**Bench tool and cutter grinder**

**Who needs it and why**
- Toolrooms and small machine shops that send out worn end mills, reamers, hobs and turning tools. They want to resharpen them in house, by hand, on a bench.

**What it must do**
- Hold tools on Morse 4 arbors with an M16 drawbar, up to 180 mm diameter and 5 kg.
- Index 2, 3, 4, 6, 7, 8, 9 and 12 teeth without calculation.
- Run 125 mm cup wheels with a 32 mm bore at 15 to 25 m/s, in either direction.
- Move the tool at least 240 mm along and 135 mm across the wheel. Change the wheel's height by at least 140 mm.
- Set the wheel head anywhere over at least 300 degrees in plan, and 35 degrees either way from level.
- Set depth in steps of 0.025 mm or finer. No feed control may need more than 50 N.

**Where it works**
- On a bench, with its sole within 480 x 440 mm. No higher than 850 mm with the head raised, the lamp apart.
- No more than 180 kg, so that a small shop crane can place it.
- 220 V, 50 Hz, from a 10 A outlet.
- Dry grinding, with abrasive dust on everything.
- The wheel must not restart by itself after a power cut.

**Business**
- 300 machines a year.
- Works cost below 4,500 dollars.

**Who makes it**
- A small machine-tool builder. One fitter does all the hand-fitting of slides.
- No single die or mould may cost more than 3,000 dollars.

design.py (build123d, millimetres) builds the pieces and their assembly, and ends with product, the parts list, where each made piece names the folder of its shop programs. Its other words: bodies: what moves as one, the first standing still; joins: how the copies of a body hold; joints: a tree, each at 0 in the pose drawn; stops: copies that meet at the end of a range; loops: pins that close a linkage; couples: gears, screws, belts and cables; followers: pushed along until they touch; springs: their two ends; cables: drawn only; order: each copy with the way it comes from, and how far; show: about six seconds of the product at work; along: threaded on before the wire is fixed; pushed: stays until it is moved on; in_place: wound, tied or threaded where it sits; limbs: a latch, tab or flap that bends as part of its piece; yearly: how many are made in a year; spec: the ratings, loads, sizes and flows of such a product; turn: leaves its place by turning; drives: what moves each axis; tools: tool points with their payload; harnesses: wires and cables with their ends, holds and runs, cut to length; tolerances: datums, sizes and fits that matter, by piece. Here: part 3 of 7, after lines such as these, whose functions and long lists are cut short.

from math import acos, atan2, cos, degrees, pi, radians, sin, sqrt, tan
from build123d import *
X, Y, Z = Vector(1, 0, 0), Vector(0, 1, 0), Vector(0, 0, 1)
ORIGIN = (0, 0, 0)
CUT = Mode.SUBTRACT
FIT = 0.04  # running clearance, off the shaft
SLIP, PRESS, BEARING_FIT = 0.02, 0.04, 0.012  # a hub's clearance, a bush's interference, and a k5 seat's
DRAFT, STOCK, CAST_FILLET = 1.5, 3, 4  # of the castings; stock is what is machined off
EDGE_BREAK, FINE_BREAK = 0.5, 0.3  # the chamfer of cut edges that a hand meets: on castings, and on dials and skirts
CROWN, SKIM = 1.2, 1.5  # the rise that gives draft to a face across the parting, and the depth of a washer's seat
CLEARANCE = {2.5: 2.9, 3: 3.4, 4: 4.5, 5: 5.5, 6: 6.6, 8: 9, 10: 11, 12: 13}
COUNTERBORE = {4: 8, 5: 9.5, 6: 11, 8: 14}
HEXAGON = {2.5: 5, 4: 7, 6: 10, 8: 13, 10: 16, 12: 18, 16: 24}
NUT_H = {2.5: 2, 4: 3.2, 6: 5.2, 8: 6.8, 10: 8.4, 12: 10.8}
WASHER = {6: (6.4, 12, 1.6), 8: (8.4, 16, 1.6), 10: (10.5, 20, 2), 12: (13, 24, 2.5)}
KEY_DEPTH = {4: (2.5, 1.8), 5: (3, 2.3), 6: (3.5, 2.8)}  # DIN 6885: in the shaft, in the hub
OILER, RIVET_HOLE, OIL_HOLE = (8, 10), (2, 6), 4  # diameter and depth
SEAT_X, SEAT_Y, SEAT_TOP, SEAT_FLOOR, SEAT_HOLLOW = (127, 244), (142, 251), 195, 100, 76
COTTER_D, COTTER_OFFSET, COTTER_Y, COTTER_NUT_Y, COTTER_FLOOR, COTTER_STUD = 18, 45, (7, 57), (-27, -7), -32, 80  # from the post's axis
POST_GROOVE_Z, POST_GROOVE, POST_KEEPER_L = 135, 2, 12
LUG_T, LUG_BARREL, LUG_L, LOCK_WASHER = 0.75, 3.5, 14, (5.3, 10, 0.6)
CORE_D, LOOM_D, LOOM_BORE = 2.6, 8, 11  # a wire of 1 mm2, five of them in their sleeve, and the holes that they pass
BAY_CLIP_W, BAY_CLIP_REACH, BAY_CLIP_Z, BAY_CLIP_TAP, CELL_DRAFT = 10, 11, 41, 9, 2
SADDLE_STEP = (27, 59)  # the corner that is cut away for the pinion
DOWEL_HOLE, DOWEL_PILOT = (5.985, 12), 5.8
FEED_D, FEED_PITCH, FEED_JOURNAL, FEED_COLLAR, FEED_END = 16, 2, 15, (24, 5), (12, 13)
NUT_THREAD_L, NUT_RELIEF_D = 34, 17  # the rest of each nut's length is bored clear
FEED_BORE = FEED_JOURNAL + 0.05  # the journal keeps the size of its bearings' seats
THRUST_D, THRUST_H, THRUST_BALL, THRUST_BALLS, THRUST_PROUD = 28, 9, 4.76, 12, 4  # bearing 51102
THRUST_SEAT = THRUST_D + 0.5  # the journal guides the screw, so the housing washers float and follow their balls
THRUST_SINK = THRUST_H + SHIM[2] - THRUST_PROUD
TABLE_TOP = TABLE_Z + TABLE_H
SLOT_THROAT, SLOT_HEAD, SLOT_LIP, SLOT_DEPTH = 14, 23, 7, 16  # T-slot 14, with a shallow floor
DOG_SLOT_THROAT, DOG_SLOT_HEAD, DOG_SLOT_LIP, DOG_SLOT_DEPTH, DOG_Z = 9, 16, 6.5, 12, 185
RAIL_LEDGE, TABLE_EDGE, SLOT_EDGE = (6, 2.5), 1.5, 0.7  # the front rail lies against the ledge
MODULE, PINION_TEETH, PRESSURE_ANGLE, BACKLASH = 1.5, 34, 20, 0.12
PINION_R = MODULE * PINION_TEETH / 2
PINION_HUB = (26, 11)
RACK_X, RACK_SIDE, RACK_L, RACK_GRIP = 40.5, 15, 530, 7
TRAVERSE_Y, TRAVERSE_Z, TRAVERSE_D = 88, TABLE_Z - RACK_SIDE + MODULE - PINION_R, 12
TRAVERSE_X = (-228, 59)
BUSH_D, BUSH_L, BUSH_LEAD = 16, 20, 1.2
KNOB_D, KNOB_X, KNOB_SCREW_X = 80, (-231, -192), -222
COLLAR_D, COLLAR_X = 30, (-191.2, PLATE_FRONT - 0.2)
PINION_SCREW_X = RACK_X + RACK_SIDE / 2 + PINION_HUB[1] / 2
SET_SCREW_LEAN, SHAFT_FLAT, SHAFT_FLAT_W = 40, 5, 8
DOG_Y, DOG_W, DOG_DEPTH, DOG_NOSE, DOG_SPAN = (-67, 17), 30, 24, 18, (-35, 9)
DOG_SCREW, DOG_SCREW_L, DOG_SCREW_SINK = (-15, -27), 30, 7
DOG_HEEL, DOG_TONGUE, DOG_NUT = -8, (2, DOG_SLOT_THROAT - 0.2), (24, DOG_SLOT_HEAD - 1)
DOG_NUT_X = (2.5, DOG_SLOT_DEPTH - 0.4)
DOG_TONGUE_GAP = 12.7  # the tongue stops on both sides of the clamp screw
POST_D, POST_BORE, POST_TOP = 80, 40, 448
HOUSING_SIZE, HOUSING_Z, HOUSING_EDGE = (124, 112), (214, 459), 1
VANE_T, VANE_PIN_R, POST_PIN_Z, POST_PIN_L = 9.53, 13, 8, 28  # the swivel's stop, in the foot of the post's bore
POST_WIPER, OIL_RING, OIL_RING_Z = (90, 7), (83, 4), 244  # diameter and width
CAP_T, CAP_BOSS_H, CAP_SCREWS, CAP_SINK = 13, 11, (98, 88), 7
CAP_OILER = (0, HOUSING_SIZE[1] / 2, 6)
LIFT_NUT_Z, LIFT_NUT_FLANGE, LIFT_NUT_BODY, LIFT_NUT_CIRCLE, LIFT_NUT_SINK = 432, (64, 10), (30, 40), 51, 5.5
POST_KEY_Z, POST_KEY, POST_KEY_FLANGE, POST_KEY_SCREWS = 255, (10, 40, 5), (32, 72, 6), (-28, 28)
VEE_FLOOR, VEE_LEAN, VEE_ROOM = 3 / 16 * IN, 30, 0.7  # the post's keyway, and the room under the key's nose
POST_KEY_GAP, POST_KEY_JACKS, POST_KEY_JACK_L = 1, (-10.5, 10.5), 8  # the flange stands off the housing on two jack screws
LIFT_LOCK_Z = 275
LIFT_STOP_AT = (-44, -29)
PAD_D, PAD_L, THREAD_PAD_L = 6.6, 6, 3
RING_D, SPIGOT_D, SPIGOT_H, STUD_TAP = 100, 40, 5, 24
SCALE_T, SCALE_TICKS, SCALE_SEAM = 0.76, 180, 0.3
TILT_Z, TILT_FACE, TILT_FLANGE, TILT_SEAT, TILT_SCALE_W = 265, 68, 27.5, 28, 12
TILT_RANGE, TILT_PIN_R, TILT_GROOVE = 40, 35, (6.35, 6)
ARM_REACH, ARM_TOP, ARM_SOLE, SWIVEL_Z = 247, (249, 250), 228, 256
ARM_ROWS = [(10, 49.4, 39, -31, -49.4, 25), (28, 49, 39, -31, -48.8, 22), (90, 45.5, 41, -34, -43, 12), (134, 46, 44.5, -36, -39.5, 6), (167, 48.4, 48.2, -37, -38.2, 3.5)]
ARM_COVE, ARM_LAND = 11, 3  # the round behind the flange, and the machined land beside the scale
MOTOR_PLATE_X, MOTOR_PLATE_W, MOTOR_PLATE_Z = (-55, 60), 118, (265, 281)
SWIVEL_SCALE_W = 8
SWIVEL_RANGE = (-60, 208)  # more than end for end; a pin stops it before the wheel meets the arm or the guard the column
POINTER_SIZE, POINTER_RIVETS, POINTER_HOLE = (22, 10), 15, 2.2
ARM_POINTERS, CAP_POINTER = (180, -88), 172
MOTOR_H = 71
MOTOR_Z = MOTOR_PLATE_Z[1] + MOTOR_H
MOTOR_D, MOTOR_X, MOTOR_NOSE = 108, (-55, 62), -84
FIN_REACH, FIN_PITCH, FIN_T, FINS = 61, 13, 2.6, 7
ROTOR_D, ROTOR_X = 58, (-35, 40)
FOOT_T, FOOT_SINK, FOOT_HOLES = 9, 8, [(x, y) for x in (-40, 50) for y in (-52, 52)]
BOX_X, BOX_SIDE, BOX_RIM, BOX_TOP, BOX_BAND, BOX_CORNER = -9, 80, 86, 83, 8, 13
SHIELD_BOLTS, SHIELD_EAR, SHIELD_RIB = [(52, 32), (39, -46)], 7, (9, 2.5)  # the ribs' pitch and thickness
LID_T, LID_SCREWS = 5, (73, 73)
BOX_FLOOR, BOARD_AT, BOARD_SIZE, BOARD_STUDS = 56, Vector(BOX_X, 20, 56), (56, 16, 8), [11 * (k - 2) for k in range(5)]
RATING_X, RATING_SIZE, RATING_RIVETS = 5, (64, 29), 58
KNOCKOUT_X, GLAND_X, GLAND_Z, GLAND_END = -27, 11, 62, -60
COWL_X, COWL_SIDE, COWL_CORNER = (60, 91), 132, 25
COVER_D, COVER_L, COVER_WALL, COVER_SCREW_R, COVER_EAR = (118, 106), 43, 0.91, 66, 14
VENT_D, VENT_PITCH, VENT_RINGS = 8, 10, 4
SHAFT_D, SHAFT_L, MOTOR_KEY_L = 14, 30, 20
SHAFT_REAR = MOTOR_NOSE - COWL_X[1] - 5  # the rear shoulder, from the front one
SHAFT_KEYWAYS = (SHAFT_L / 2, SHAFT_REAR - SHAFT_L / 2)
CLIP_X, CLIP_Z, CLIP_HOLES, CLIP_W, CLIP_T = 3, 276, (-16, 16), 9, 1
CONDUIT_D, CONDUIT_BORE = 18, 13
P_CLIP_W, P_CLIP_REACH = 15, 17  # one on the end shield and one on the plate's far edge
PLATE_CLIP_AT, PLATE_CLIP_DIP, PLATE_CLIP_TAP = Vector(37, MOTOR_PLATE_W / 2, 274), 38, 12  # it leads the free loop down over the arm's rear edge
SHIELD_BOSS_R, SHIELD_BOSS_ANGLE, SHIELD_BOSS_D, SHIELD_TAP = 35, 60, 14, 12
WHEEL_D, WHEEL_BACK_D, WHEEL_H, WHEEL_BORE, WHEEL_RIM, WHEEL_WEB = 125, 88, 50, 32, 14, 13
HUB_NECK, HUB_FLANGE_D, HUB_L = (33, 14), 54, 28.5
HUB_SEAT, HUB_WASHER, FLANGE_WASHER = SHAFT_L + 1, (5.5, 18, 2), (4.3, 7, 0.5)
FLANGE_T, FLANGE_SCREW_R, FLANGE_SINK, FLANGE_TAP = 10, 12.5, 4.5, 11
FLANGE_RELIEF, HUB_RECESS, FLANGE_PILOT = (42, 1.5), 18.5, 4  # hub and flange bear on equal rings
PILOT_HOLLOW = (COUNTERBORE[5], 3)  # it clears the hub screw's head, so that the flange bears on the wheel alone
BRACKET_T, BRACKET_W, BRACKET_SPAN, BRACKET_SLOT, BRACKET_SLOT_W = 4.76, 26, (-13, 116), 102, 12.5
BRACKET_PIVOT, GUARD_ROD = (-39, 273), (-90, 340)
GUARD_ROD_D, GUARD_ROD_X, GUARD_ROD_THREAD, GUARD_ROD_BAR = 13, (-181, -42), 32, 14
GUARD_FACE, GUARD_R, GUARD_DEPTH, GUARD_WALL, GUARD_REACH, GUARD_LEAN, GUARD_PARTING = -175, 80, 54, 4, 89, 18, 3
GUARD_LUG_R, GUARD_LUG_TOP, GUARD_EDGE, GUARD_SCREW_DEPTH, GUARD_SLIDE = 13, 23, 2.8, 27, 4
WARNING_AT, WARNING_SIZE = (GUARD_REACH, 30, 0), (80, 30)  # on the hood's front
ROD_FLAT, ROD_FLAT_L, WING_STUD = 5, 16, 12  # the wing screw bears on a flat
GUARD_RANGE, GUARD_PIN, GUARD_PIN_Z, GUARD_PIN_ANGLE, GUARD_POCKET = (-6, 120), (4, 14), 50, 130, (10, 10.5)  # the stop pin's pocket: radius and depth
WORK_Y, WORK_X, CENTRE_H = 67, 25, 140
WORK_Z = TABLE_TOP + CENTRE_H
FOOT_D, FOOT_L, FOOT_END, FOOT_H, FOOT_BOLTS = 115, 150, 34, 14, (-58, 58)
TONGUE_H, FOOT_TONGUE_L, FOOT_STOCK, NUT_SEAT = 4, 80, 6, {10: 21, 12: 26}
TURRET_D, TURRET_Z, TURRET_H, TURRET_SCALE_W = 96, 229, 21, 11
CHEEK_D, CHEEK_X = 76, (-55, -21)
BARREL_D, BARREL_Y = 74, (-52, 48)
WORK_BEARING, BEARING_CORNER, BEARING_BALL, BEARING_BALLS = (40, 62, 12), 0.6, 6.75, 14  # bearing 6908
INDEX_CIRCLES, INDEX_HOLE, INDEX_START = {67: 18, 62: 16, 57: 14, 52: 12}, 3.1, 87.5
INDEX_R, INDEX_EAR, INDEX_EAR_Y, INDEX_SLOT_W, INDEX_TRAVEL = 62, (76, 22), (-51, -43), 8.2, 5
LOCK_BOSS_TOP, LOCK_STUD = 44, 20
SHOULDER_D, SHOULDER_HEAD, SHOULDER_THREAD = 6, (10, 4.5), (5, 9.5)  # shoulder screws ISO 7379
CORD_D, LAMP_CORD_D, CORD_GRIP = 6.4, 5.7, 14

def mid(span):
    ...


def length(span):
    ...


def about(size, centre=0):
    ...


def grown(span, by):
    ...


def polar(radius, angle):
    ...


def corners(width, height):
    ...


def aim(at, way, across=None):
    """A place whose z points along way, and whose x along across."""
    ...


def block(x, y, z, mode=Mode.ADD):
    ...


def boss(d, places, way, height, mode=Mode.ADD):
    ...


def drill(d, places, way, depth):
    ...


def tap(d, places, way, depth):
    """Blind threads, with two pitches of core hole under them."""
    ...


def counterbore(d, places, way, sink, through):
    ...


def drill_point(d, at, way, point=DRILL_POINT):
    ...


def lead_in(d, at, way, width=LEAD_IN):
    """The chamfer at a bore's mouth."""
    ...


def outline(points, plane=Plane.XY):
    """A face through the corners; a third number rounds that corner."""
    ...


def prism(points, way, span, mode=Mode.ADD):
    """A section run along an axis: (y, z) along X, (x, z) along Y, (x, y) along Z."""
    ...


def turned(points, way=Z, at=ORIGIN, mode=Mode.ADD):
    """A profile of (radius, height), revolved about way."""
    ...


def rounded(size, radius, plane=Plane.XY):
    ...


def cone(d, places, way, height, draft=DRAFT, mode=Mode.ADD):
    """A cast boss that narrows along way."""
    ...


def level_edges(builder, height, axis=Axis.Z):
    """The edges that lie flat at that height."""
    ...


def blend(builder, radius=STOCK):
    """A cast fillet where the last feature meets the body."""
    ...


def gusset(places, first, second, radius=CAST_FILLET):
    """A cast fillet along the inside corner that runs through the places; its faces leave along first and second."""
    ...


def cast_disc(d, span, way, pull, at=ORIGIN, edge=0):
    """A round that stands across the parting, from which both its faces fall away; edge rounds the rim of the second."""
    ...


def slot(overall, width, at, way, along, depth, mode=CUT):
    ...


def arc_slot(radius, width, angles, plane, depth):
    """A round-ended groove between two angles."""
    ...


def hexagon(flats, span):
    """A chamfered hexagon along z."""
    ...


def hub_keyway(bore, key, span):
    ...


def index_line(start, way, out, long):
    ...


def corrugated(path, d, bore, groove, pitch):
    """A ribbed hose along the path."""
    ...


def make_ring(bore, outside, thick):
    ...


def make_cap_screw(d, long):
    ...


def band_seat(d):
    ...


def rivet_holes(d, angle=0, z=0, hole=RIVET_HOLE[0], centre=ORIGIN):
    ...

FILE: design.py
def make_pinion():
    """The teeth's middle is z = 0; the set screw lies along x."""
    base, root, tip = PINION_R * cos(radians(PRESSURE_ANGLE)), PINION_R - 1.25 * MODULE, PINION_R + MODULE

    def involute(r):
        return tan(acos(base / r)) - acos(base / r)

    def half(r):
        return degrees((pi * MODULE / 2 - BACKLASH) / 2 / PINION_R + involute(PINION_R) - involute(max(r, base)))

    step = 360 / PINION_TEETH
    with BuildPart() as pinion:
        with BuildSketch(Plane.XY.offset(-RACK_SIDE / 2)):
            with BuildLine():
                for at in (k * step - SET_SCREW_LEAN for k in range(PINION_TEETH)):
                    for side in (-1, 1):
                        Line(polar(root, at + side * half(root)), polar(base, at + side * half(base)))
                        ThreePointArc(*[polar(r, at + side * half(r)) for r in (base, PINION_R, tip)])
                    ThreePointArc(*[polar(tip, at + side * half(tip)) for side in (-1, 0, 1)])
                    ThreePointArc(polar(root, at + half(root)), polar(root, at + step / 2), polar(root, at + step - half(root)))
            make_face()
        extrude(amount=RACK_SIDE, dir=Z)
        boss(PINION_HUB[0], [ORIGIN], Z, RACK_SIDE / 2 + PINION_HUB[1])
        boss(BUSH_D + 4, [ORIGIN], -Z, RACK_X - SADDLE_STEP[0] - 0.1)
        Hole(TRAVERSE_D / 2)
        drill(6, [(0, 0, PINION_SCREW_X - RACK_X)], X, PINION_HUB[0] / 2)
    return pinion.part


def make_traverse_shaft():
    """Along z from the knob's end, with a flat for each set screw."""
    with BuildPart() as shaft:
        boss(TRAVERSE_D - FIT, [ORIGIN], Z, length(TRAVERSE_X))
        chamfer(shaft.edges().filter_by(GeomType.CIRCLE), 0.8)
        for x in (KNOB_SCREW_X, mid(COLLAR_X), PINION_SCREW_X):
            block((SHAFT_FLAT, TRAVERSE_D), about(TRAVERSE_D), about(SHAFT_FLAT_W, x - TRAVERSE_X[0]), CUT)
    return shaft.part

def make_traverse_knob():
    """Two knurled bands; its dished front is z = 0."""
    r, long = KNOB_D / 2, length(KNOB_X)
    with BuildPart() as knob:
        turned([(TRAVERSE_D / 2, 3), (r - 8, 3), (r - 6, 0), (r - 1.5, 0), (r, 1.5), (r, 15), (r - 2, 16.5), (r - 2, 18.5), (r, 20), (r, long - 2), (r - 2, long), (TRAVERSE_D / 2, long)])
        drill(6, [(0, 0, KNOB_SCREW_X - KNOB_X[0])], X, r)
        drill(8, [(r, 0, KNOB_SCREW_X - KNOB_X[0])], -X, r - 18)  # the set screw passes it to its thread
    return knob.part


def make_traverse_collar():
    with BuildPart() as collar:
        add(make_ring(TRAVERSE_D, COLLAR_D, length(COLLAR_X)))
        chamfer(collar.edges().filter_by(GeomType.CIRCLE), 0.5)
        drill(6, [(0, 0, length(COLLAR_X) / 2)], X, COLLAR_D / 2)
    return collar.part


def make_dog():
    """The origin is where its clamp screw meets the table's front face."""
    with BuildPart() as dog:
        block((-DOG_DEPTH, 0), about(DOG_W), DOG_SPAN)
        chamfer(level_edges(dog, DOG_SPAN[1]), 1)
        block((DOG_NOSE - DOG_DEPTH, 0), about(DOG_W), (DOG_SPAN[0], DOG_HEEL), CUT)
        block((0, DOG_TONGUE[0]), about(DOG_W), about(DOG_TONGUE[1]))
        block((0, DOG_TONGUE[0]), about(DOG_TONGUE_GAP), about(DOG_TONGUE[1]), CUT)
        drill(CLEARANCE[8], [(-DOG_DEPTH, 0, 0)], X, DOG_DEPTH)
        drill(6, [(DOG_SCREW[0], -DOG_W / 2, DOG_SCREW[1])], Y, DOG_W)
        for side in (-1, 1):
            drill(COUNTERBORE[6] + 1, [(DOG_SCREW[0], side * DOG_W / 2, DOG_SCREW[1])], Y * -side, DOG_SCREW_SINK)
    return dog.part


def make_dog_nut():
    with BuildPart() as nut:
        block((DOG_SLOT_LIP, DOG_NUT_X[1]), about(DOG_NUT[0]), about(DOG_NUT[1]))
        block((DOG_NUT_X[0], DOG_SLOT_LIP), about(DOG_NUT[0]), about(DOG_TONGUE[1]))
        drill(8, [ORIGIN], X, DOG_SLOT_DEPTH)
    return nut.part


# ---------------------------------------------------------------- column

def lift_nut_screw_places():
    return [polar(LIFT_NUT_CIRCLE / 2, 45 + 90 * k) for k in range(4)]


def make_post():
    """It stands on z = 0; a pad in its groove keeps it in the seat."""
    r, top, groove = (POST_D - FIT) / 2, POST_TOP - SEAT_FLOOR, about(PAD_D + 0.4, POST_GROOVE_Z - SEAT_FLOOR)
    shelf = LIFT_NUT_Z - SEAT_FLOOR
    with BuildPart() as post:
        turned([(POST_BORE / 2, 0), (r - 1.5, 0), (r, 1.5), (r, groove[0]), *[(r - POST_GROOVE, z) for z in groove], (r, groove[1]), (r, top - 1.5), (r - 1.5, top),
                (LIFT_NUT_FLANGE[0] / 2, top), (LIFT_NUT_FLANGE[0] / 2, shelf), (POST_BORE / 2, shelf)])
        with BuildSketch(Plane((POST_D / 2 - POST_KEY[2], 0, top), x_dir=Z, z_dir=X)):
            SlotOverall(2 * (POST_TOP - HOUSING_Z[0]), VEE_FLOOR)
        extrude(amount=POST_KEY[2], taper=-VEE_LEAN, mode=CUT)
        tap(5, [(*at, shelf) for at in lift_nut_screw_places()], -Z, 14)
        drill(DOWEL_HOLE[0], [Z * POST_PIN_Z], X, POST_D)  # for the stop pin
    return post.part


VANE_HALF, VANE_BORE = [(7, 7, 6), (-3, 7, 2), (-3, 19, 1), (-17, 9, 6)], SHOULDER_D + 0.2
VANE_OUTLINE = VANE_HALF + [(x, -y, r) for x, y, r in reversed(VANE_HALF)]


def make_stop_vane():
    """After a quarter turn the post's pin takes it along, and after another it meets the base's pin: the head swivels 360 degrees, and can't wind up its conduit"""
    with BuildPart() as vane:
        prism(VANE_OUTLINE, Z, (0, VANE_T))
        Hole(VANE_BORE / 2)
    return vane.part


def cotter(span, bore):
    """Along z, with a hollow that fits the post; the lever draws the two together and wedges the post in its seat"""
    with BuildPart() as half:
        boss(COTTER_D - FIT, [(0, 0, span[0])], Z, length(span))
        chamfer(half.edges().filter_by(GeomType.CIRCLE), 0.5)
        drill(bore, [(0, 0, span[0])], Z, length(span))
        drill(POST_D - FIT, [(COTTER_OFFSET, -COTTER_D, 0)], Y, 2 * COTTER_D)
    return half.part


def make_cotter():
    return cotter(COTTER_Y, CLEARANCE[8])


def make_cotter_nut():
    return cotter(COTTER_NUT_Y, 8)


def make_lift_nut():
    with BuildPart() as nut:
        boss(LIFT_NUT_FLANGE[0] - FIT, [ORIGIN], Z, LIFT_NUT_FLANGE[1])
        boss(LIFT_NUT_BODY[0], [ORIGIN], -Z, LIFT_NUT_BODY[1])
        Hole(FEED_D / 2)
        drill(NUT_RELIEF_D, [(0, 0, NUT_THREAD_L - LIFT_NUT_BODY[1])], Z, NUT_THREAD_L)
        counterbore(5, [(*at, LIFT_NUT_FLANGE[1]) for at in lift_nut_screw_places()], -Z, LIFT_NUT_SINK, LIFT_NUT_FLANGE[1])
    return nut.part


def tilt_boss(stock):
    """The arm's seat on the housing's side, as (radius, distance from the post's axis)."""
    side, r, spigot = HOUSING_SIZE[1] / 2, RING_D / 2, (SPIGOT_D - FIT) / 2 + stock
    return [(0, side - 1), (r + 6, side - 1), (r, side + 5, 8), (r, TILT_FACE + stock), (spigot + stock / 3, TILT_FACE + stock, stock), (spigot, TILT_FACE + SPIGOT_H + stock), (0, TILT_FACE + SPIGOT_H + stock)]


def make_column_housing():
    """The middle of its underside is the origin; the arm's seat faces -y."""
    high, side, back = length(HOUSING_Z), HOUSING_SIZE[1] / 2, HOUSING_SIZE[0] / 2
    tilt, key, oil = (z - HOUSING_Z[0] for z in (TILT_Z, POST_KEY_Z, OIL_RING_Z))
    with BuildPart() as housing:
        block(*map(about, HOUSING_SIZE), (0, high))
        chamfer(housing.edges().filter_by(Axis.Z), HOUSING_EDGE)
        chamfer(housing.edges().filter_by(Plane.XY), EDGE_BREAK)
        turned(tilt_boss(0), -Y, (0, 0, tilt))
        chamfer(level_edges(housing, -TILT_FACE, Axis.Y).sort_by(SortBy.LENGTH)[-1], EDGE_BREAK)
        split(bisect_by=Plane.XY)
        drill(POST_D, [ORIGIN], Z, high)
        tap(12, [(0, -TILT_FACE - SPIGOT_H, tilt)], Y, STUD_TAP)
        drill(DOWEL_HOLE[0], [(0, -TILT_FACE, tilt + TILT_PIN_R)], Y, DOWEL_HOLE[1])
        tap(6, [(*at, high) for at in corners(*CAP_SCREWS)], -Z, 16)
        slot(POST_KEY[1], POST_KEY[0], (back, 0, key), -X, Z, back - POST_D / 2 + 1)
        tap(5, [(back, 0, key + z) for z in POST_KEY_SCREWS], -X, 12)
        drill(8, [(0, 0, LIFT_LOCK_Z - HOUSING_Z[0])], Y, side)
        tap(8, [LIFT_STOP_AT], Z, 17)
        index_line((-RING_D / 2, -TILT_FACE, tilt), Y, -X, 4)
        # the wiper's seat, and an oiler that feeds a ring groove round the post
        drill(POST_WIPER[0], [ORIGIN], Z, POST_WIPER[1])
        drill(OIL_RING[0], [(0, 0, oil - OIL_RING[1] / 2)], Z, OIL_RING[1])
        drill(OILER[0], [(0, side, oil)], -Y, side)
    return housing.part


def make_post_wiper():
    """A lip in a steel case; it sweeps the post as the head goes down"""
    r, lip, high = (POST_WIPER[0] + PRESS) / 2, (POST_D - FIT) / 2, POST_WIPER[1]
    with BuildPart() as wiper:
        turned([(r, 0), (r, high), (r - 1.2, high), (r - 1.2, 3), (lip + 1, 3), (lip, 0.5), (lip, 0), (lip + 2, 1), (lip + 2.5, 0)])
    return wiper.part


KEY_TIP = POST_D / 2 - POST_KEY[2] + VEE_ROOM - HOUSING_SIZE[0] / 2 - POST_KEY_GAP


def vee_half(height):
    """Half the width of the post's keyway, at a height above its floor."""
    return VEE_FLOOR / 2 + height * tan(radians(VEE_LEAN))


def make_post_key():
    """Its flange's underside is z = 0. Two screws draw its nose into the post's vee until the head has no play, and two jack screws lock it there"""
    nose = [(vee_half(VEE_ROOM), KEY_TIP), (vee_half(VEE_ROOM - KEY_TIP), 0)]
    with BuildPart() as key:
        slot(POST_KEY[1] - FIT, POST_KEY[0] - SLIP, ORIGIN, -Z, X, -KEY_TIP, Mode.ADD)
        prism(nose + [(-u, v) for u, v in reversed(nose)], X, about(POST_KEY[1]), Mode.INTERSECT)
        slot(POST_KEY_FLANGE[1], POST_KEY_FLANGE[0], ORIGIN, Z, X, POST_KEY_FLANGE[2], Mode.ADD)
        drill(CLEARANCE[5], [(x, 0, 0) for x in POST_KEY_SCREWS], Z, POST_KEY_FLANGE[2])
        drill(5, [(0, y, 0) for y in POST_KEY_JACKS], Z, POST_KEY_FLANGE[2])
    return key.part


def make_column_cap():
    top = CAP_T + CAP_BOSS_H
    with BuildPart() as cap:
        block(*map(about, HOUSING_SIZE), (0, CAP_T))
        chamfer(cap.edges().filter_by(Axis.Z), HOUSING_EDGE)
        chamfer(cap.edges().filter_by(Plane.XY), SLOT_EDGE)
        boss(RING_D, [ORIGIN], Z, top)
        chamfer(level_edges(cap, top), EDGE_BREAK)
        drill(FEED_BORE, [ORIGIN], Z, top)
        drill(THRUST_SEAT, [ORIGIN], Z, THRUST_H)
        drill(THRUST_SEAT, [(0, 0, top)], -Z, THRUST_SINK)
        counterbore(6, [(*at, CAP_T) for at in corners(*CAP_SCREWS)], -Z, CAP_SINK, CAP_T)
        rivet_holes(RING_D, CAP_POINTER, top - CAP_BOSS_H / 2)
        # oil runs through the lower bearing and drips into the cup over the lift nut
        drill(OILER[0], [CAP_OILER], -Y, OILER[1] + 2)
        drill_point(OILER[0], -Y * (OILER[1] + 2) + CAP_OILER, -Y)
        drill(OIL_HOLE, [CAP_OILER], -Y, CAP_OILER[1])
    return cap.part


# ---------------------------------------------------------------- wheel head

ARM_POINTER_Z = SWIVEL_Z - 1 - POINTER_SIZE[1] / 2
ARM_PAD, ARM_BAND = Vector(0, TILT_FACE - ARM_REACH, 0), TILT_SCALE_W + 0.5
TILT_NUT_ROOM = [(side * 21, -TILT_SEAT - out, 6.5) for side, out in ((-1, 0), (-1, 20), (1, 20), (1, 0))]


def arm_section(out, half, low_half, low, keel, edge):
    with BuildSketch(Plane.XZ.offset(out)) as section:
        with BuildLine():
            ThreePointArc((-half, 0), (0, half), (half, 0))
            ThreePointArc((low_half, low), (0, keel), (-low_half, low))
            for side in (-1, 1):
                TangentArc((side * half, 0), (side * low_half, low), tangent=(0, -1))
        make_face()
        fillet(section.vertices().group_by(Axis.Y)[0], edge)
    return section.sketch


def arm_casting():
    """The round of its flange flows into its round end; it parts on its middle plane, x = 0."""
    r, sole, seat, (low, high) = RING_D / 2, ARM_SOLE - TILT_Z, SWIVEL_Z - TILT_Z, (z - TILT_Z for z in ARM_TOP)
    with BuildPart() as crook:
        extrude(outline([(-TILT_FLANGE, RING_D), (-TILT_FLANGE, low, ARM_COVE), (ARM_PAD.Y, high), (ARM_PAD.Y, RING_D)], Plane.YZ), r + STOCK, both=True, taper=-DRAFT)
        turned([(0, low - 2), (r + 12, low - 2), (r, high, STOCK), (r - 0.5, seat), (0, seat)], at=ARM_PAD, mode=CUT)
    with BuildPart() as arm:
        loft([arm_section(*row) for row in ARM_ROWS])
        add(crook.part, mode=CUT)
        add(cast_disc(RING_D, (-seat - STOCK - CROWN, SKIM - sole), -Z, X, ARM_PAD, 3))
        add(cast_disc(RING_D + 2 * SKIM, (-STOCK - CROWN, ARM_BAND + ARM_LAND), -Y, X, edge=CAST_FILLET))
        add(cast_disc(NUT_SEAT[12] + 2, (0, TILT_SEAT + 2), -Y, X))
    return arm.part


def make_motor_arm():
    """The tilt axis meets its joint face at the origin; it reaches along -y."""
    sole, seat, land = ARM_PAD + Z * (ARM_SOLE - TILT_Z), ARM_PAD + Z * (SWIVEL_Z - TILT_Z), ARM_BAND + ARM_LAND + 1
    with BuildPart() as arm:
        add(arm_casting())
        turned([(0, 0), (band_seat(RING_D), 0), (band_seat(RING_D), ARM_BAND), (RING_D / 2, ARM_BAND), (RING_D / 2, land), (RING_D, land), (RING_D, -2 * STOCK), (0, -2 * STOCK)], -Y, mode=CUT)
        drill(RING_D + 2, [seat], Z, 2 * STOCK)
        chamfer(level_edges(arm, seat.Z), EDGE_BREAK)
        for at, way, through in ((ORIGIN, -Y, TILT_SEAT + STOCK), (seat, -Z, SWIVEL_Z - ARM_SOLE)):
            drill(SPIGOT_D, [at], way, SPIGOT_H + 0.5)
            lead_in(SPIGOT_D, at, way)
            drill(CLEARANCE[12], [at], way, through)
        prism(TILT_NUT_ROOM, Z, (-NUT_SEAT[12] / 2, RING_D), CUT)
        drill(NUT_SEAT[12], [sole], -Z, STOCK)
        for angle in ARM_POINTERS:
            rivet_holes(RING_D, angle, ARM_POINTER_Z - TILT_Z, centre=ARM_PAD)
        # the groove of the tilt's stop pin, and the seat of the swivel's
        arc_slot(TILT_PIN_R, TILT_GROOVE[0], about(2 * TILT_RANGE, 90), Plane.XZ, TILT_GROOVE[1])
        drill(DOWEL_HOLE[0], [seat + Y * TILT_PIN_R], -Z, DOWEL_HOLE[1])
    return arm.part


SWIVEL_GROOVE = (90 - SWIVEL_RANGE[1], 90 - SWIVEL_RANGE[0])


def make_motor_plate():
    """Its swivel face is z = 0."""
    low, top = (z - SWIVEL_Z for z in MOTOR_PLATE_Z)
    with BuildPart() as plate:
        extrude(rounded((length(MOTOR_PLATE_X), MOTOR_PLATE_W), 2, Plane((mid(MOTOR_PLATE_X), 0, low))), top - low)
        chamfer(plate.edges().filter_by(Plane.XY), EDGE_BREAK)
        boss(2 * band_seat(RING_D), [ORIGIN], Z, low)
        boss(SPIGOT_D - FIT, [ORIGIN], -Z, SPIGOT_H)
        Hole(6)
        arc_slot(TILT_PIN_R, TILT_GROOVE[0], SWIVEL_GROOVE, Plane.XY, TILT_GROOVE[1])  # for the stop pin
        counterbore(6, [(*at, low) for at in FOOT_HOLES], Z, FOOT_SINK, top - low)
        tap(12, [(MOTOR_PLATE_X[0], BRACKET_PIVOT[0], BRACKET_PIVOT[1] - SWIVEL_Z)], X, 21)
        tap(5, [(CLIP_X + x, -MOTOR_PLATE_W / 2, CLIP_Z - SWIVEL_Z) for x in CLIP_HOLES], Y, 11)
        tap(6, [PLATE_CLIP_AT - Z * SWIVEL_Z], -Y, PLATE_CLIP_TAP)
    return plate.part


EARTH_STUD_AT = BOARD_AT + X * BOARD_STUDS[-1]
SHIELD_BOSS_AT = Vector(MOTOR_NOSE + 2, *polar(SHIELD_BOSS_R, SHIELD_BOSS_ANGLE))


def motor_threads():
    """Where the lid's and the cowl's screws enter the frame, their way in, and their depth."""
    return [(Vector(BOX_X + x, y, BOX_TOP), -Z, BOX_BAND) for x, y in corners(*LID_SCREWS)] + [(Vector(MOTOR_X[1] + 10, *at), -X, 12) for at in cover_screw_places()]


def make_motor_case():
    """Finned frame with feet, end shield and terminal box; the shaft is the x axis."""
    r, ear, shelf = MOTOR_D / 2, MOTOR_X[0] - SHIELD_EAR, (FINS // 2) * FIN_PITCH + FIN_T / 2
    upper, lower = ([(side * y, z) for side in (-1, 1)] for y, z in SHIELD_BOLTS)
    with BuildPart() as case:
        turned([(0, MOTOR_NOSE + 2), (r - 5, MOTOR_NOSE + 2, 5), (r + 2, MOTOR_X[0] - 5), (r + 5, MOTOR_X[0] - 5, 1.5), (r + 5, MOTOR_X[0] + 6), (r, MOTOR_X[0] + 6),
                (r, MOTOR_X[1]), (r - 8, MOTOR_X[1] + 8), (0, MOTOR_X[1] + 8)], X)
        for y in (SHIELD_RIB[0] * (k + 0.5) for k in range(-4, 4)):  # between the end shield's ribs
            block((MOTOR_NOSE, MOTOR_NOSE + 7), about(SHIELD_RIB[0] - SHIELD_RIB[1], y), about(MOTOR_D), CUT)
        cone(46, [(MOTOR_NOSE + 7, 0, 0)], -X, 6, 18)
        boss(SHIELD_BOSS_D, [SHIELD_BOSS_AT], X, SHIELD_TAP)  # for the conduit's clip
        drill(6, [SHIELD_BOSS_AT], X, SHIELD_TAP)
        for z in (FIN_PITCH * (k - FINS // 2) for k in range(FINS)):
            prism([(MOTOR_X[0], -FIN_REACH), (MOTOR_X[1] - 3, -FIN_REACH, 6), (MOTOR_X[1] - 3, FIN_REACH, 6), (MOTOR_X[0], FIN_REACH)], Z, about(FIN_T, z))
            if abs(z) < 30:
                block((MOTOR_X[0], MOTOR_X[1] - 3), about(FIN_T, z), (-FIN_REACH, 0))
        block((MOTOR_X[0], MOTOR_X[0] + 6), about(2 * FIN_REACH), (-shelf, shelf))
        # ears and lugs of the end shields' bolts
        block((ear, MOTOR_X[0]), about(2 * FIN_REACH - 2), (FIN_PITCH, shelf - 0.5))
        for x, long, places in ((ear, 22, lower), (MOTOR_X[1] - 10, 20, corners(92, 92))):
            for y, z in places:
                slot(24, 12, (x, 0.91 * y, 0.91 * z), X, Vector(0, y, z), long, Mode.ADD)
        drill(4, [(MOTOR_X[1] - 10, *at) for at in cover_screw_places()], X, 6)
        with Locations(*[aim((ear, *at), -X) for at in upper + lower]):
            add(make_cap_screw(5, SHIELD_EAR))
        for side in (-1, 1):
            prism([(side * y, z) for y, z in ((MOTOR_PLATE_W / 2, -MOTOR_H), (MOTOR_PLATE_W / 2, FOOT_T - MOTOR_H), (37, FOOT_T - MOTOR_H), (35, -36), (28, -42), (29, -MOTOR_H))], X, (-49, 58))
        drill(7, [(*at, -MOTOR_H) for at in FOOT_HOLES], Z, FOOT_T)
        # the terminal box, with a knock-out and a gland
        prism([(BOX_X + x * BOX_RIM / BOX_SIDE, y) for x, y in octagon(BOX_SIDE, BOX_CORNER)], Z, (shelf - FIN_T, BOX_TOP))
        extrude(rounded((BOX_RIM, BOX_RIM), 4, Plane((BOX_X, 0, BOX_TOP))), -BOX_BAND)
        for x in (KNOCKOUT_X, GLAND_X):
            boss(25, [(x, -BOX_RIM / 2, GLAND_Z)], Y, BOX_CORNER)
            block(about(12, x), (-BOX_RIM / 2, 0), (GLAND_Z, BOX_TOP))
        drill(14, [(KNOCKOUT_X, -BOX_RIM / 2, GLAND_Z)], Y, 3)
        with Locations(aim((GLAND_X, -BOX_RIM / 2, GLAND_Z), -Y)):
            add(hexagon(25, (0, 4)))
            add(hexagon(25, (6, 15)))
        boss(22, [(GLAND_X, GLAND_END, GLAND_Z)], Y, 20)
        drill(CONDUIT_D, [(GLAND_X, GLAND_END, GLAND_Z)], Y, 8)
        prism([(BOX_X + x, y, 4) for x, y in octagon(BOX_SIDE - 6, 9)], Z, (BOX_FLOOR, BOX_TOP), CUT)
        drill(LOOM_BORE, [(GLAND_X, GLAND_END, GLAND_Z)], Y, 26)
        drill(4, [EARTH_STUD_AT], -Z, 8)
        for at, way, depth in motor_threads():
            drill(4, [at], way, depth)
        boss(6, [(x, -FIN_REACH, 0) for x in about(RATING_RIVETS, RATING_X)], Y, 10)
        drill(2, [(x, -FIN_REACH, 0) for x in about(RATING_RIVETS, RATING_X)], Y, 6)
        drill(SHAFT_D + 1.1, [(MOTOR_NOSE, 0, 0)], X, COWL_X[1] - MOTOR_NOSE)
        drill(ROTOR_D + 0.6, [(ROTOR_X[0] - 1, 0, 0)], X, length(ROTOR_X) + 2)
    return case.part


def make_terminal_board():
    """For U1, U2, Z1 and Z2; the fifth stud goes through it into the frame, as the earth."""
    with BuildPart() as board:
        extrude(rounded(BOARD_SIZE[:2], 3), BOARD_SIZE[2])
        drill(4, [(x, 0, 3) for x in BOARD_STUDS[:-1]] + [(BOARD_STUDS[-1], 0, 0)], Z, BOARD_SIZE[2])
    return board.part


def make_terminal_studs():
    """Each takes a ring terminal between two nuts."""
    nut = hexagon(HEXAGON[4], (0, NUT_H[4]))
    with BuildPart() as studs:
        boss(4, [(x, 0, 3) for x in BOARD_STUDS] + [(BOARD_STUDS[-1], 0, -6)], Z, 15)
        with Locations(*[(x, 0, BOARD_SIZE[2] + z) for x in BOARD_STUDS for z in (0, NUT_H[4] + LUG_T)]):
            add(nut)
    return studs.part


def make_terminal_lid():
    with BuildPart() as lid:
        extrude(rounded((BOX_RIM, BOX_RIM), 4), LID_T)
        chamfer(lid.edges().group_by(Axis.Z)[0], 0.6)
        loft([outline(octagon(side, corner), Plane.XY.offset(z)) for side, corner, z in ((BOX_RIM - 4, 17, LID_T), (62, 9, 17))])
        drill(CLEARANCE[4], corners(*LID_SCREWS), Z, LID_T)
    return lid.part


def make_rating_plate():
    with BuildPart() as plate:
        extrude(rounded(RATING_SIZE, 2), SCALE_T)
        drill(POINTER_HOLE, [(x, 0, 0) for x in about(RATING_RIVETS)], Z, SCALE_T)
    return plate.part


def octagon(side, corner):
    a, b = side / 2, side / 2 - corner
    return [(a, -b), (a, b), (b, a), (-b, a), (-a, b), (-a, -b), (-b, -a), (b, -a)]


def cover_screw_places():
    return [polar(COVER_SCREW_R, 45 + 90 * k) for k in range(4)]


def make_motor_cowl():
    """Its open side is z = 0; four posts stand on the frame's lugs."""
    deep = length(COWL_X)
    with BuildPart() as cowl:
        prism([(*at, 6) for at in octagon(COWL_SIDE, COWL_CORNER)], Z, (0, deep))
        fillet(cowl.edges().group_by(Axis.Z)[-1], 2)
        prism([(*at, 5) for at in octagon(COWL_SIDE - 3, COWL_CORNER - 1)], Z, (0, deep - 1.5), CUT)
        boss(10, [(*at, deep) for at in cover_screw_places()], -Z, COWL_X[1] - MOTOR_X[1] - 10)
        drill(CLEARANCE[4], cover_screw_places(), Z, deep)
        drill(96, [ORIGIN], Z, deep)
    return cowl.part


def make_motor_shaft():
    """Double-ended, 14 x 30 with keys, with rotor and fan; its front shoulder is z = 0."""
    rear, fan = SHAFT_REAR, MOTOR_NOSE - MOTOR_X[1] - 11
    with BuildPart() as shaft:
        turned([(0, SHAFT_L), (SHAFT_D / 2, SHAFT_L), (SHAFT_D / 2, 0), (SHAFT_D / 2 + 0.5, 0), (SHAFT_D / 2 + 0.5, rear), (SHAFT_D / 2, rear), (SHAFT_D / 2, rear - SHAFT_L), (0, rear - SHAFT_L)])
        boss(ROTOR_D, [(0, 0, MOTOR_NOSE - ROTOR_X[0])], -Z, length(ROTOR_X))
        boss(100, [(0, 0, fan)], -Z, 2)
        with Locations(*[Pos(0, 0, fan - 7) * Rot(0, 0, 45 * k) for k in range(4)]):
            Box(98, 2, 12)
        for z in SHAFT_KEYWAYS:
            slot(MOTOR_KEY_L, 5, (SHAFT_D / 2, 0, z), -X, Z, KEY_DEPTH[5][0])
        drill(5, [(0, 0, SHAFT_L)], -Z, 13)
    return shaft.part


def cover_profile(inset, flange):
    """From the axis over the crown to the flange's edge, inset from the outer skin."""
    lean = atan2(COVER_D[0] - COVER_D[1], 2 * (COVER_L - COVER_WALL))
    shift = inset * tan(pi / 4 - lean / 2)
    return [(0, COVER_L - inset), (COVER_D[1] / 2 - shift, COVER_L - inset, 9 - inset), (COVER_D[0] / 2 - shift, COVER_WALL - inset, 3 + inset), (flange, COVER_WALL - inset)]


def vent_places():
    return [(*polar(VENT_PITCH * ring, 60 * k / ring), COVER_L) for ring in range(1, VENT_RINGS + 1) for k in range(6 * ring)]


def make_rear_cover():
    """Drawn from sheet, it guards the second shaft end; the fan draws air through its end"""
    reach = COVER_SCREW_R + COVER_EAR / 2
    with BuildPart() as cover:
        turned(cover_profile(0, reach + 1) + cover_profile(COVER_WALL, reach + 1)[::-1])
        with BuildSketch():
            Circle(COVER_D[0] / 2 + 4)
            for angle in (-45, 45):
                SlotOverall(2 * reach, COVER_EAR, rotation=angle)
        extrude(amount=COVER_L, mode=Mode.INTERSECT)
        drill(CLEARANCE[4], cover_screw_places(), Z, COVER_WALL)
        drill(VENT_D, vent_places(), -Z, COVER_WALL)
    return cover.part


def make_wheel_hub():
    """Keyed hub 14; it stands on the shaft's shoulder at z = 0. The spigot takes a wheel bore of 32."""
    top, relief = HUB_L + WHEEL_WEB, HUB_L - FLANGE_RELIEF[1]
    with BuildPart() as hub:
        turned([(0, 0), (HUB_NECK[0] / 2, 0), (HUB_NECK[0] / 2, HUB_NECK[1]), (HUB_FLANGE_D / 2 - 2, HUB_NECK[1]), (HUB_FLANGE_D / 2, HUB_NECK[1] + 2), (HUB_FLANGE_D / 2, HUB_L),
                (FLANGE_RELIEF[0] / 2, HUB_L), (FLANGE_RELIEF[0] / 2, relief), (WHEEL_BORE / 2 - FIT, relief), (WHEEL_BORE / 2 - FIT, top - 0.5), (WHEEL_BORE / 2 - 0.5, top), (0, top)])
        drill(SHAFT_D, [ORIGIN], Z, top)
        drill(HUB_RECESS, [(0, 0, HUB_SEAT)], Z, top)
        hub_keyway(SHAFT_D, 5, (0, top))
        tap(4, [(*at, top) for at in flange_screw_places()], -Z, FLANGE_TAP)
    return hub.part


def flange_screw_places():
    return [polar(FLANGE_SCREW_R, 30 + 120 * k) for k in range(3)]


def make_wheel_flange():
    """Relieved like the hub, so that it bears on the same ring; its pilot centres it in the hub's recess."""
    r, pilot, (ring, relief) = HUB_FLANGE_D / 2, (HUB_RECESS - SLIP) / 2, FLANGE_RELIEF
    with BuildPart() as flange:
        turned([(0, -FLANGE_PILOT), (pilot - 0.5, -FLANGE_PILOT), (pilot, 0.5 - FLANGE_PILOT), (pilot, relief), (ring / 2, relief), (ring / 2, 0), (r, 0), (r, FLANGE_T - 2), (r - 2, FLANGE_T), (0, FLANGE_T)])
        drill(PILOT_HOLLOW[0], [(0, 0, -FLANGE_PILOT)], Z, PILOT_HOLLOW[1])
        counterbore(4, [(*at, FLANGE_T) for at in flange_screw_places()], -Z, FLANGE_SINK, FLANGE_T)
    return flange.part


def make_cup_wheel():
    with BuildPart() as wheel:
        turned([(WHEEL_BORE / 2, 0), (WHEEL_BACK_D / 2, 0), (WHEEL_D / 2, WHEEL_H - 2), (WHEEL_D / 2, WHEEL_H), (WHEEL_D / 2 - WHEEL_RIM, WHEEL_H), (WHEEL_BACK_D / 2 - 10, WHEEL_WEB, 4), (WHEEL_BORE / 2, WHEEL_WEB)])
    return wheel.part

def make_guard_bracket():
    with BuildPart() as bracket:
        extrude(rounded((length(BRACKET_SPAN), BRACKET_W), 1.5, Plane((mid(BRACKET_SPAN), 0, 0))), BRACKET_T)
        slot(BRACKET_SLOT + BRACKET_SLOT_W, BRACKET_SLOT_W, (BRACKET_SLOT / 2, 0, 0), Z, X, BRACKET_T)
    return bracket.part


ROD_FACE = GUARD_FACE - GUARD_ROD_X[0]
ROD_SHOULDER = ROD_FACE + GUARD_DEPTH + GUARD_SLIDE
GUARD_PIN_WAY, GUARD_PIN_HOLE = Vector(*polar(1, GUARD_PIN_ANGLE)), GUARD_PIN[0] - 0.015


def make_guard_rod():
    """Its free end is z = 0; the other is threaded M12. Its shoulder keeps the hood off the wheel's face."""
    r, bar, long = GUARD_ROD_D / 2 - FIT, GUARD_ROD_BAR / 2, length(GUARD_ROD_X)
    with BuildPart() as rod:
        turned([(0, 0), (r - 1, 0), (r, 1), (r, ROD_SHOULDER), (bar, ROD_SHOULDER), (bar, long - GUARD_ROD_THREAD), (6, long - GUARD_ROD_THREAD), (6, long - 1), (5, long), (0, long)])
        block((-bar, -ROD_FLAT), about(GUARD_ROD_D), about(ROD_FLAT_L, ROD_FACE + GUARD_SCREW_DEPTH), CUT)
        drill(GUARD_PIN_HOLE, [GUARD_PIN_WAY * bar + Z * (ROD_FACE + GUARD_PIN_Z)], -GUARD_PIN_WAY, GUARD_ROD_BAR)
    return rod.part


def guard_outline():
    """The half hood with its lug, in the parting."""
    r, root = GUARD_LUG_R, (GUARD_REACH - sqrt(GUARD_R ** 2 - GUARD_LUG_TOP ** 2), GUARD_LUG_TOP)
    with BuildSketch(Plane.XY.offset(GUARD_PARTING)) as face:
        with BuildLine():
            Line((r, 0), (GUARD_REACH + GUARD_R, 0))
            ThreePointArc((GUARD_REACH + GUARD_R, 0), (GUARD_REACH, GUARD_R), root)
            eye = CenterArc((0, 0), r, 0, -200)
            TangentArc(eye @ 1, root, tangent=eye % 1)
        make_face()
        fillet([face.vertices().sort_by_distance(at)[0] for at in (root, (r, 0))], STOCK)
    return face.sketch


def guard_casting():
    """It parts behind the round of its face."""
    inside, lean = GUARD_R - GUARD_WALL, (GUARD_DEPTH - GUARD_PARTING) * tan(radians(1))
    with BuildPart() as guard:
        extrude(guard_outline(), GUARD_DEPTH - GUARD_PARTING, taper=1)
        extrude(guard.faces().sort_by(Axis.Z)[0], GUARD_PARTING, taper=1)
        fillet(level_edges(guard, 0), GUARD_EDGE)
        turned([(0, GUARD_WALL), (inside - 2 * lean, GUARD_WALL, 3), (inside - lean, GUARD_DEPTH), (0, GUARD_DEPTH)], at=(GUARD_REACH, 0, 0), mode=CUT)
    return guard.part


def guard_pocket():
    """The room that the rod's stop pin sweeps in the lug; its ends keep the hood off the wheel"""
    angles, reach, half = [GUARD_PIN_ANGLE - turn for turn in reversed(GUARD_RANGE)], GUARD_POCKET[0], GUARD_PIN[0] / 2
    ends = [[tuple(Vector(r, side * half).rotate(Axis.Z, angle))[:2] for r in (half, reach)] for side, angle in zip((-1, 1), angles)]
    crown = (*polar(reach / cos(radians(length(angles) / 2)), mid(angles)), reach)
    return [ends[0][0], (*ends[0][1], 1.6), crown, (*ends[1][1], 1.6), ends[1][0]]


def make_wheel_guard():
    """The rod's axis meets its face at the origin."""
    with BuildPart() as guard:
        add(guard_casting())
        drill(GUARD_ROD_D, [ORIGIN], Z, GUARD_DEPTH)
        drill(6, [(0, 0, GUARD_SCREW_DEPTH)], -X, GUARD_LUG_R)
        prism(guard_pocket(), Z, (GUARD_DEPTH - GUARD_POCKET[1], GUARD_DEPTH), CUT)
    return guard.part


def make_warning_plate():
    """It tells the user to keep off until the wheel stands still"""
    with BuildPart() as plate:
        extrude(rounded(WARNING_SIZE, 2), SCALE_T)
    return plate.part


def make_conduit_clip():
    """A two-hole saddle; its feet lie on z = 0."""
    r, foot = CONDUIT_D / 2, CLIP_HOLES[1] + 6
    half = [(foot, 0), (foot, CLIP_T), (r + CLIP_T, CLIP_T), (r + CLIP_T, 2 * r + CLIP_T, r + CLIP_T - 0.05)]
    inner = [(r, 2 * r, r - 0.05), (r, 0)]
    with BuildPart() as clip:
        prism(inner + half + [(-u, *rest) for u, *rest in reversed(inner + half)], Y, about(CLIP_W))
        drill(CLEARANCE[5], [(x, 0, 0) for x in CLIP_HOLES], Z, CLIP_T)
    return clip.part


CONDUIT_DOWN = [(9, -96, 60), (3, -117, 46), (-3, -125, 27), (-6, -120, 4), (-5, -101, -24), (1, -77, -46)]
BIGHT_R, BIGHT_YAW = (17, 22), -25  # the two quarter turns under the saddle clip; they pass over the arm as the motor swivels
CONDUIT_ROUND = [(25, -97, -50), (-3, -108, -43), (-35, -113, -37), (-58, -114, -24), (-78, -106, -1), (-90, -85, 18), (-93, -58, 38), (-92, -22, 54)]
CONDUIT_BACK = [(-84, 59, 24), (-58, 78, 6), (-22, 80, -14), (12, 74, -37)]
PLATE_CLIP = aim(PLATE_CLIP_AT - Z * MOTOR_Z, Y, -X.rotate(Axis.Y, PLATE_CLIP_DIP))
SHIELD_CLIP = aim(SHIELD_BOSS_AT, -X, (0, *polar(1, SHIELD_BOSS_ANGLE + 90)))


def clip_eye(bore, reach):
    return Vector(0, reach, bore / 2 + CLIP_T)


def band_clip(bore, wide, reach, hole):
    """A P-clip; its bolt is the z axis, and what it holds runs along x."""
    mouth = clip_eye(bore, reach) - X * (wide / 2)
    with BuildPart() as clip:
        boss(wide, [ORIGIN], Z, 2 * CLIP_T)
        block(about(wide), (0, reach), (0, 2 * CLIP_T))
        boss(bore + 2 * CLIP_T, [mouth], X, wide)
        drill(bore, [mouth], X, wide)
        drill(hole, [ORIGIN], Z, 2 * CLIP_T)
    return clip.part


def make_p_clip():
    """One takes the pull of the free loop, and one holds the conduit back from the wheel"""
    return band_clip(CONDUIT_D, P_CLIP_W, P_CLIP_REACH, WASHER[6][0])


def make_loom_clip():
    return band_clip(LOOM_D, BAY_CLIP_W, BAY_CLIP_REACH, CLEARANCE[4])


def make_cord_clip():
    return band_clip(CORD_D, BAY_CLIP_W, BAY_CLIP_REACH, CLEARANCE[4])


def conduit_path():
    """The length that goes round the motor, from the terminal box through the three clips; the same hose goes on to the base as a free loop."""
    gland, out = Vector(GLAND_X, GLAND_END, GLAND_Z), Vector(*polar(1, BIGHT_YAW))
    saddle = Vector(CLIP_X, -(MOTOR_PLATE_W + CONDUIT_D) / 2, CLIP_Z - MOTOR_Z)
    (eye, over), (end, down) = (((clip * Pos(clip_eye(CONDUIT_D, P_CLIP_REACH))).position, -clip.x_axis.direction) for clip in (SHIELD_CLIP, PLATE_CLIP))
    with BuildLine() as path:
        Line(gland + Y * 8, gland - Y * 4)
        Spline(gland - Y * 4, *CONDUIT_DOWN, saddle, tangents=(-Y, -Z), tangent_scalars=(1, 1))
        dip = TangentArc(saddle, saddle + (out - Z) * BIGHT_R[0], tangent=-Z) @ 1
        bight = TangentArc(dip, dip + (out + Z) * BIGHT_R[1], tangent=out)
        Spline(bight @ 1, *CONDUIT_ROUND, eye - over * 8, tangents=(Z, over), tangent_scalars=(1, 1))
        Line(eye - over * 8, eye + over * 8)
        Spline(eye + over * 8, *CONDUIT_BACK, end - down * 10, tangents=(over, down), tangent_scalars=(1, 1))
        Line(end - down * 10, end)
    return path.wire()


def make_conduit():
    hose = corrugated(conduit_path(), CONDUIT_D, CONDUIT_BORE, 1.2, 4)
    with BuildPart() as conduit:
        add(hose)
    return conduit.part


# ---------------------------------------------------------------- workhead

TURRET_POINTER_Z = 1 + POINTER_SIZE[1] / 2
INDEX_WAY = Vector(cos(radians(INDEX_START - 90)), 0, sin(radians(INDEX_START - 90)))


def foot_flange(stock):
    """As cast, with stock under its sole."""
    shoulder = polar(FOOT_D / 2, 36)
    half = [(FOOT_END / 2, -FOOT_L / 2), (shoulder[0], -shoulder[1]), shoulder, (FOOT_END / 2, FOOT_L / 2)]
    with BuildPart() as flange:
        with BuildSketch(Plane.XY.offset(-FOOT_STOCK)):
            Circle(FOOT_D / 2)
            Polygon(*half, *[(-x, -y) for x, y in half], align=None)
        extrude(amount=FOOT_STOCK + FOOT_H + SKIM, taper=2 * DRAFT)
        fillet(level_edges(flange, FOOT_H + SKIM), 1.5)
        block(about(FOOT_L), about(FOOT_L), (-stock, FOOT_L), Mode.INTERSECT)
    return flange.part


def make_workhead_foot():
    """It stands on z = 0, with a tongue for T-slot 14."""
    top, bolts = TURRET_Z - TABLE_TOP, [(0, y, FOOT_H) for y in FOOT_BOLTS]
    with BuildPart() as foot:
        add(foot_flange(0))
        boss(2 * band_seat(TURRET_D), [ORIGIN], Z, top)
        boss(SPIGOT_D - FIT, [ORIGIN], Z, top + SPIGOT_H)
        block(about(SLOT_THROAT - FIT), about(FOOT_TONGUE_L), (-TONGUE_H, 0))
        drill(CLEARANCE[10], bolts, -Z, FOOT_H)
        drill(NUT_SEAT[10], bolts, Z, SKIM)
        tap(12, [(0, 0, top + SPIGOT_H)], -Z, STUD_TAP)
    return foot.part


def upright_casting():
    """It parts on its middle plane, y = 0."""
    axis, r, inner = WORK_Z - TURRET_Z, TURRET_D / 2, CHEEK_X[1] - 2
    back, front = CHEEK_X[0], CHEEK_X[1] + STOCK
    with BuildPart() as upright:
        prism([(-r - 2, -27), (inner - CROWN, -34, 3), (inner, 0), (inner - CROWN, 34, 3), (-r - 2, 27)], Z, (0, axis))
        boss(TURRET_D, [ORIGIN], Z, axis, Mode.INTERSECT)
        fillet(upright.edges().filter_by(Axis.Z).group_by(Axis.X)[0], 8)
        add(cast_disc(CHEEK_D, (-front - CROWN, SKIM - back), -X, Y, (0, 0, axis), 6))
        blend(upright, 2)
        add(cast_disc(TURRET_D, (-STOCK - CROWN, TURRET_H + SKIM), Z, Y))
        gusset([(inner - CROWN * abs(side), 30 * side, TURRET_H + SKIM - CROWN * abs(side)) for side in (-1, 0, 1)], X, Z)
    return upright.part


def make_workhead_upright():
    """Its swivel face is z = 0."""
    axis = WORK_Z - TURRET_Z
    with BuildPart() as upright:
        add(upright_casting())
        for at, way, d, through in ((Vector(), Z, TURRET_D, TURRET_H), (Vector(CHEEK_X[1], 0, axis), -X, CHEEK_D, length(CHEEK_X))):
            drill(d + 2, [at], -way, 2 * STOCK)
            drill(SPIGOT_D, [at], way, SPIGOT_H + 0.5)
            lead_in(SPIGOT_D, at, way)
            drill(CLEARANCE[12], [at], way, through)
            drill(NUT_SEAT[12], [at + way * through], way, STOCK)
        rivet_holes(TURRET_D, 180, TURRET_POINTER_Z)
        index_line((CHEEK_X[1], 0, axis + CHEEK_D / 2), -X, Z, 5)
    return upright.part


TRUNNION, TRUNNION_BAND = WORK_X - CHEEK_X[1], SWIVEL_SCALE_W + 0.5
BEARING_SEATS = [(BARREL_Y[0], Y, WORK_BEARING[2] + 1), (BARREL_Y[1], -Y, WORK_BEARING[2])]  # mouth, way in and depth
EAR_ROOM = [(x, INDEX_EAR_Y[1] + y, *rest) for x, y, *rest in ((INDEX_EAR[0] + 10, 0), (BARREL_D / 2 + 1, 0, 6.5), (BARREL_D / 2 + 1, 16))]


def workhead_casting():
    """It parts through both its axes, on z = 0."""
    cheek, step, face, ear = CHEEK_D / 2, TRUNNION - TRUNNION_BAND, TRUNNION + STOCK, grown(INDEX_EAR_Y, 2)
    with BuildPart() as housing:
        add(cast_disc(BARREL_D, grown(BARREL_Y, STOCK + CROWN), Y, Z))
        turned([(0, 0), (cheek - 8, 0), (cheek - 6, step - 6, STOCK), (cheek, step - 4), (cheek + 1, step), (cheek + 1, step + 2), (0, step + 2)], -X)
        add(cast_disc(CHEEK_D + 2, (step, face), -X, Z))
        add(cast_disc(SPIGOT_D + 2 * STOCK, (step, face + SPIGOT_H), -X, Z))
        blend(housing)
        cone(24, [ORIGIN], Z, LOCK_BOSS_TOP)
        blend(housing)
        extrude(outline([(0, ear[0]), (INDEX_EAR[0], ear[0]), (INDEX_EAR[0], ear[1]), (0, ear[1])]), INDEX_EAR[1] / 2, both=True, taper=DRAFT)
        for side in (-1, 1):
            root = Vector(sqrt(BARREL_D ** 2 - INDEX_EAR[1] ** 2), 0, side * INDEX_EAR[1]) / 2
            gusset([root + Y * y for y in grown(ear, -0.5)], X, root.normalized().cross(Y * side), STOCK)
    return housing.part
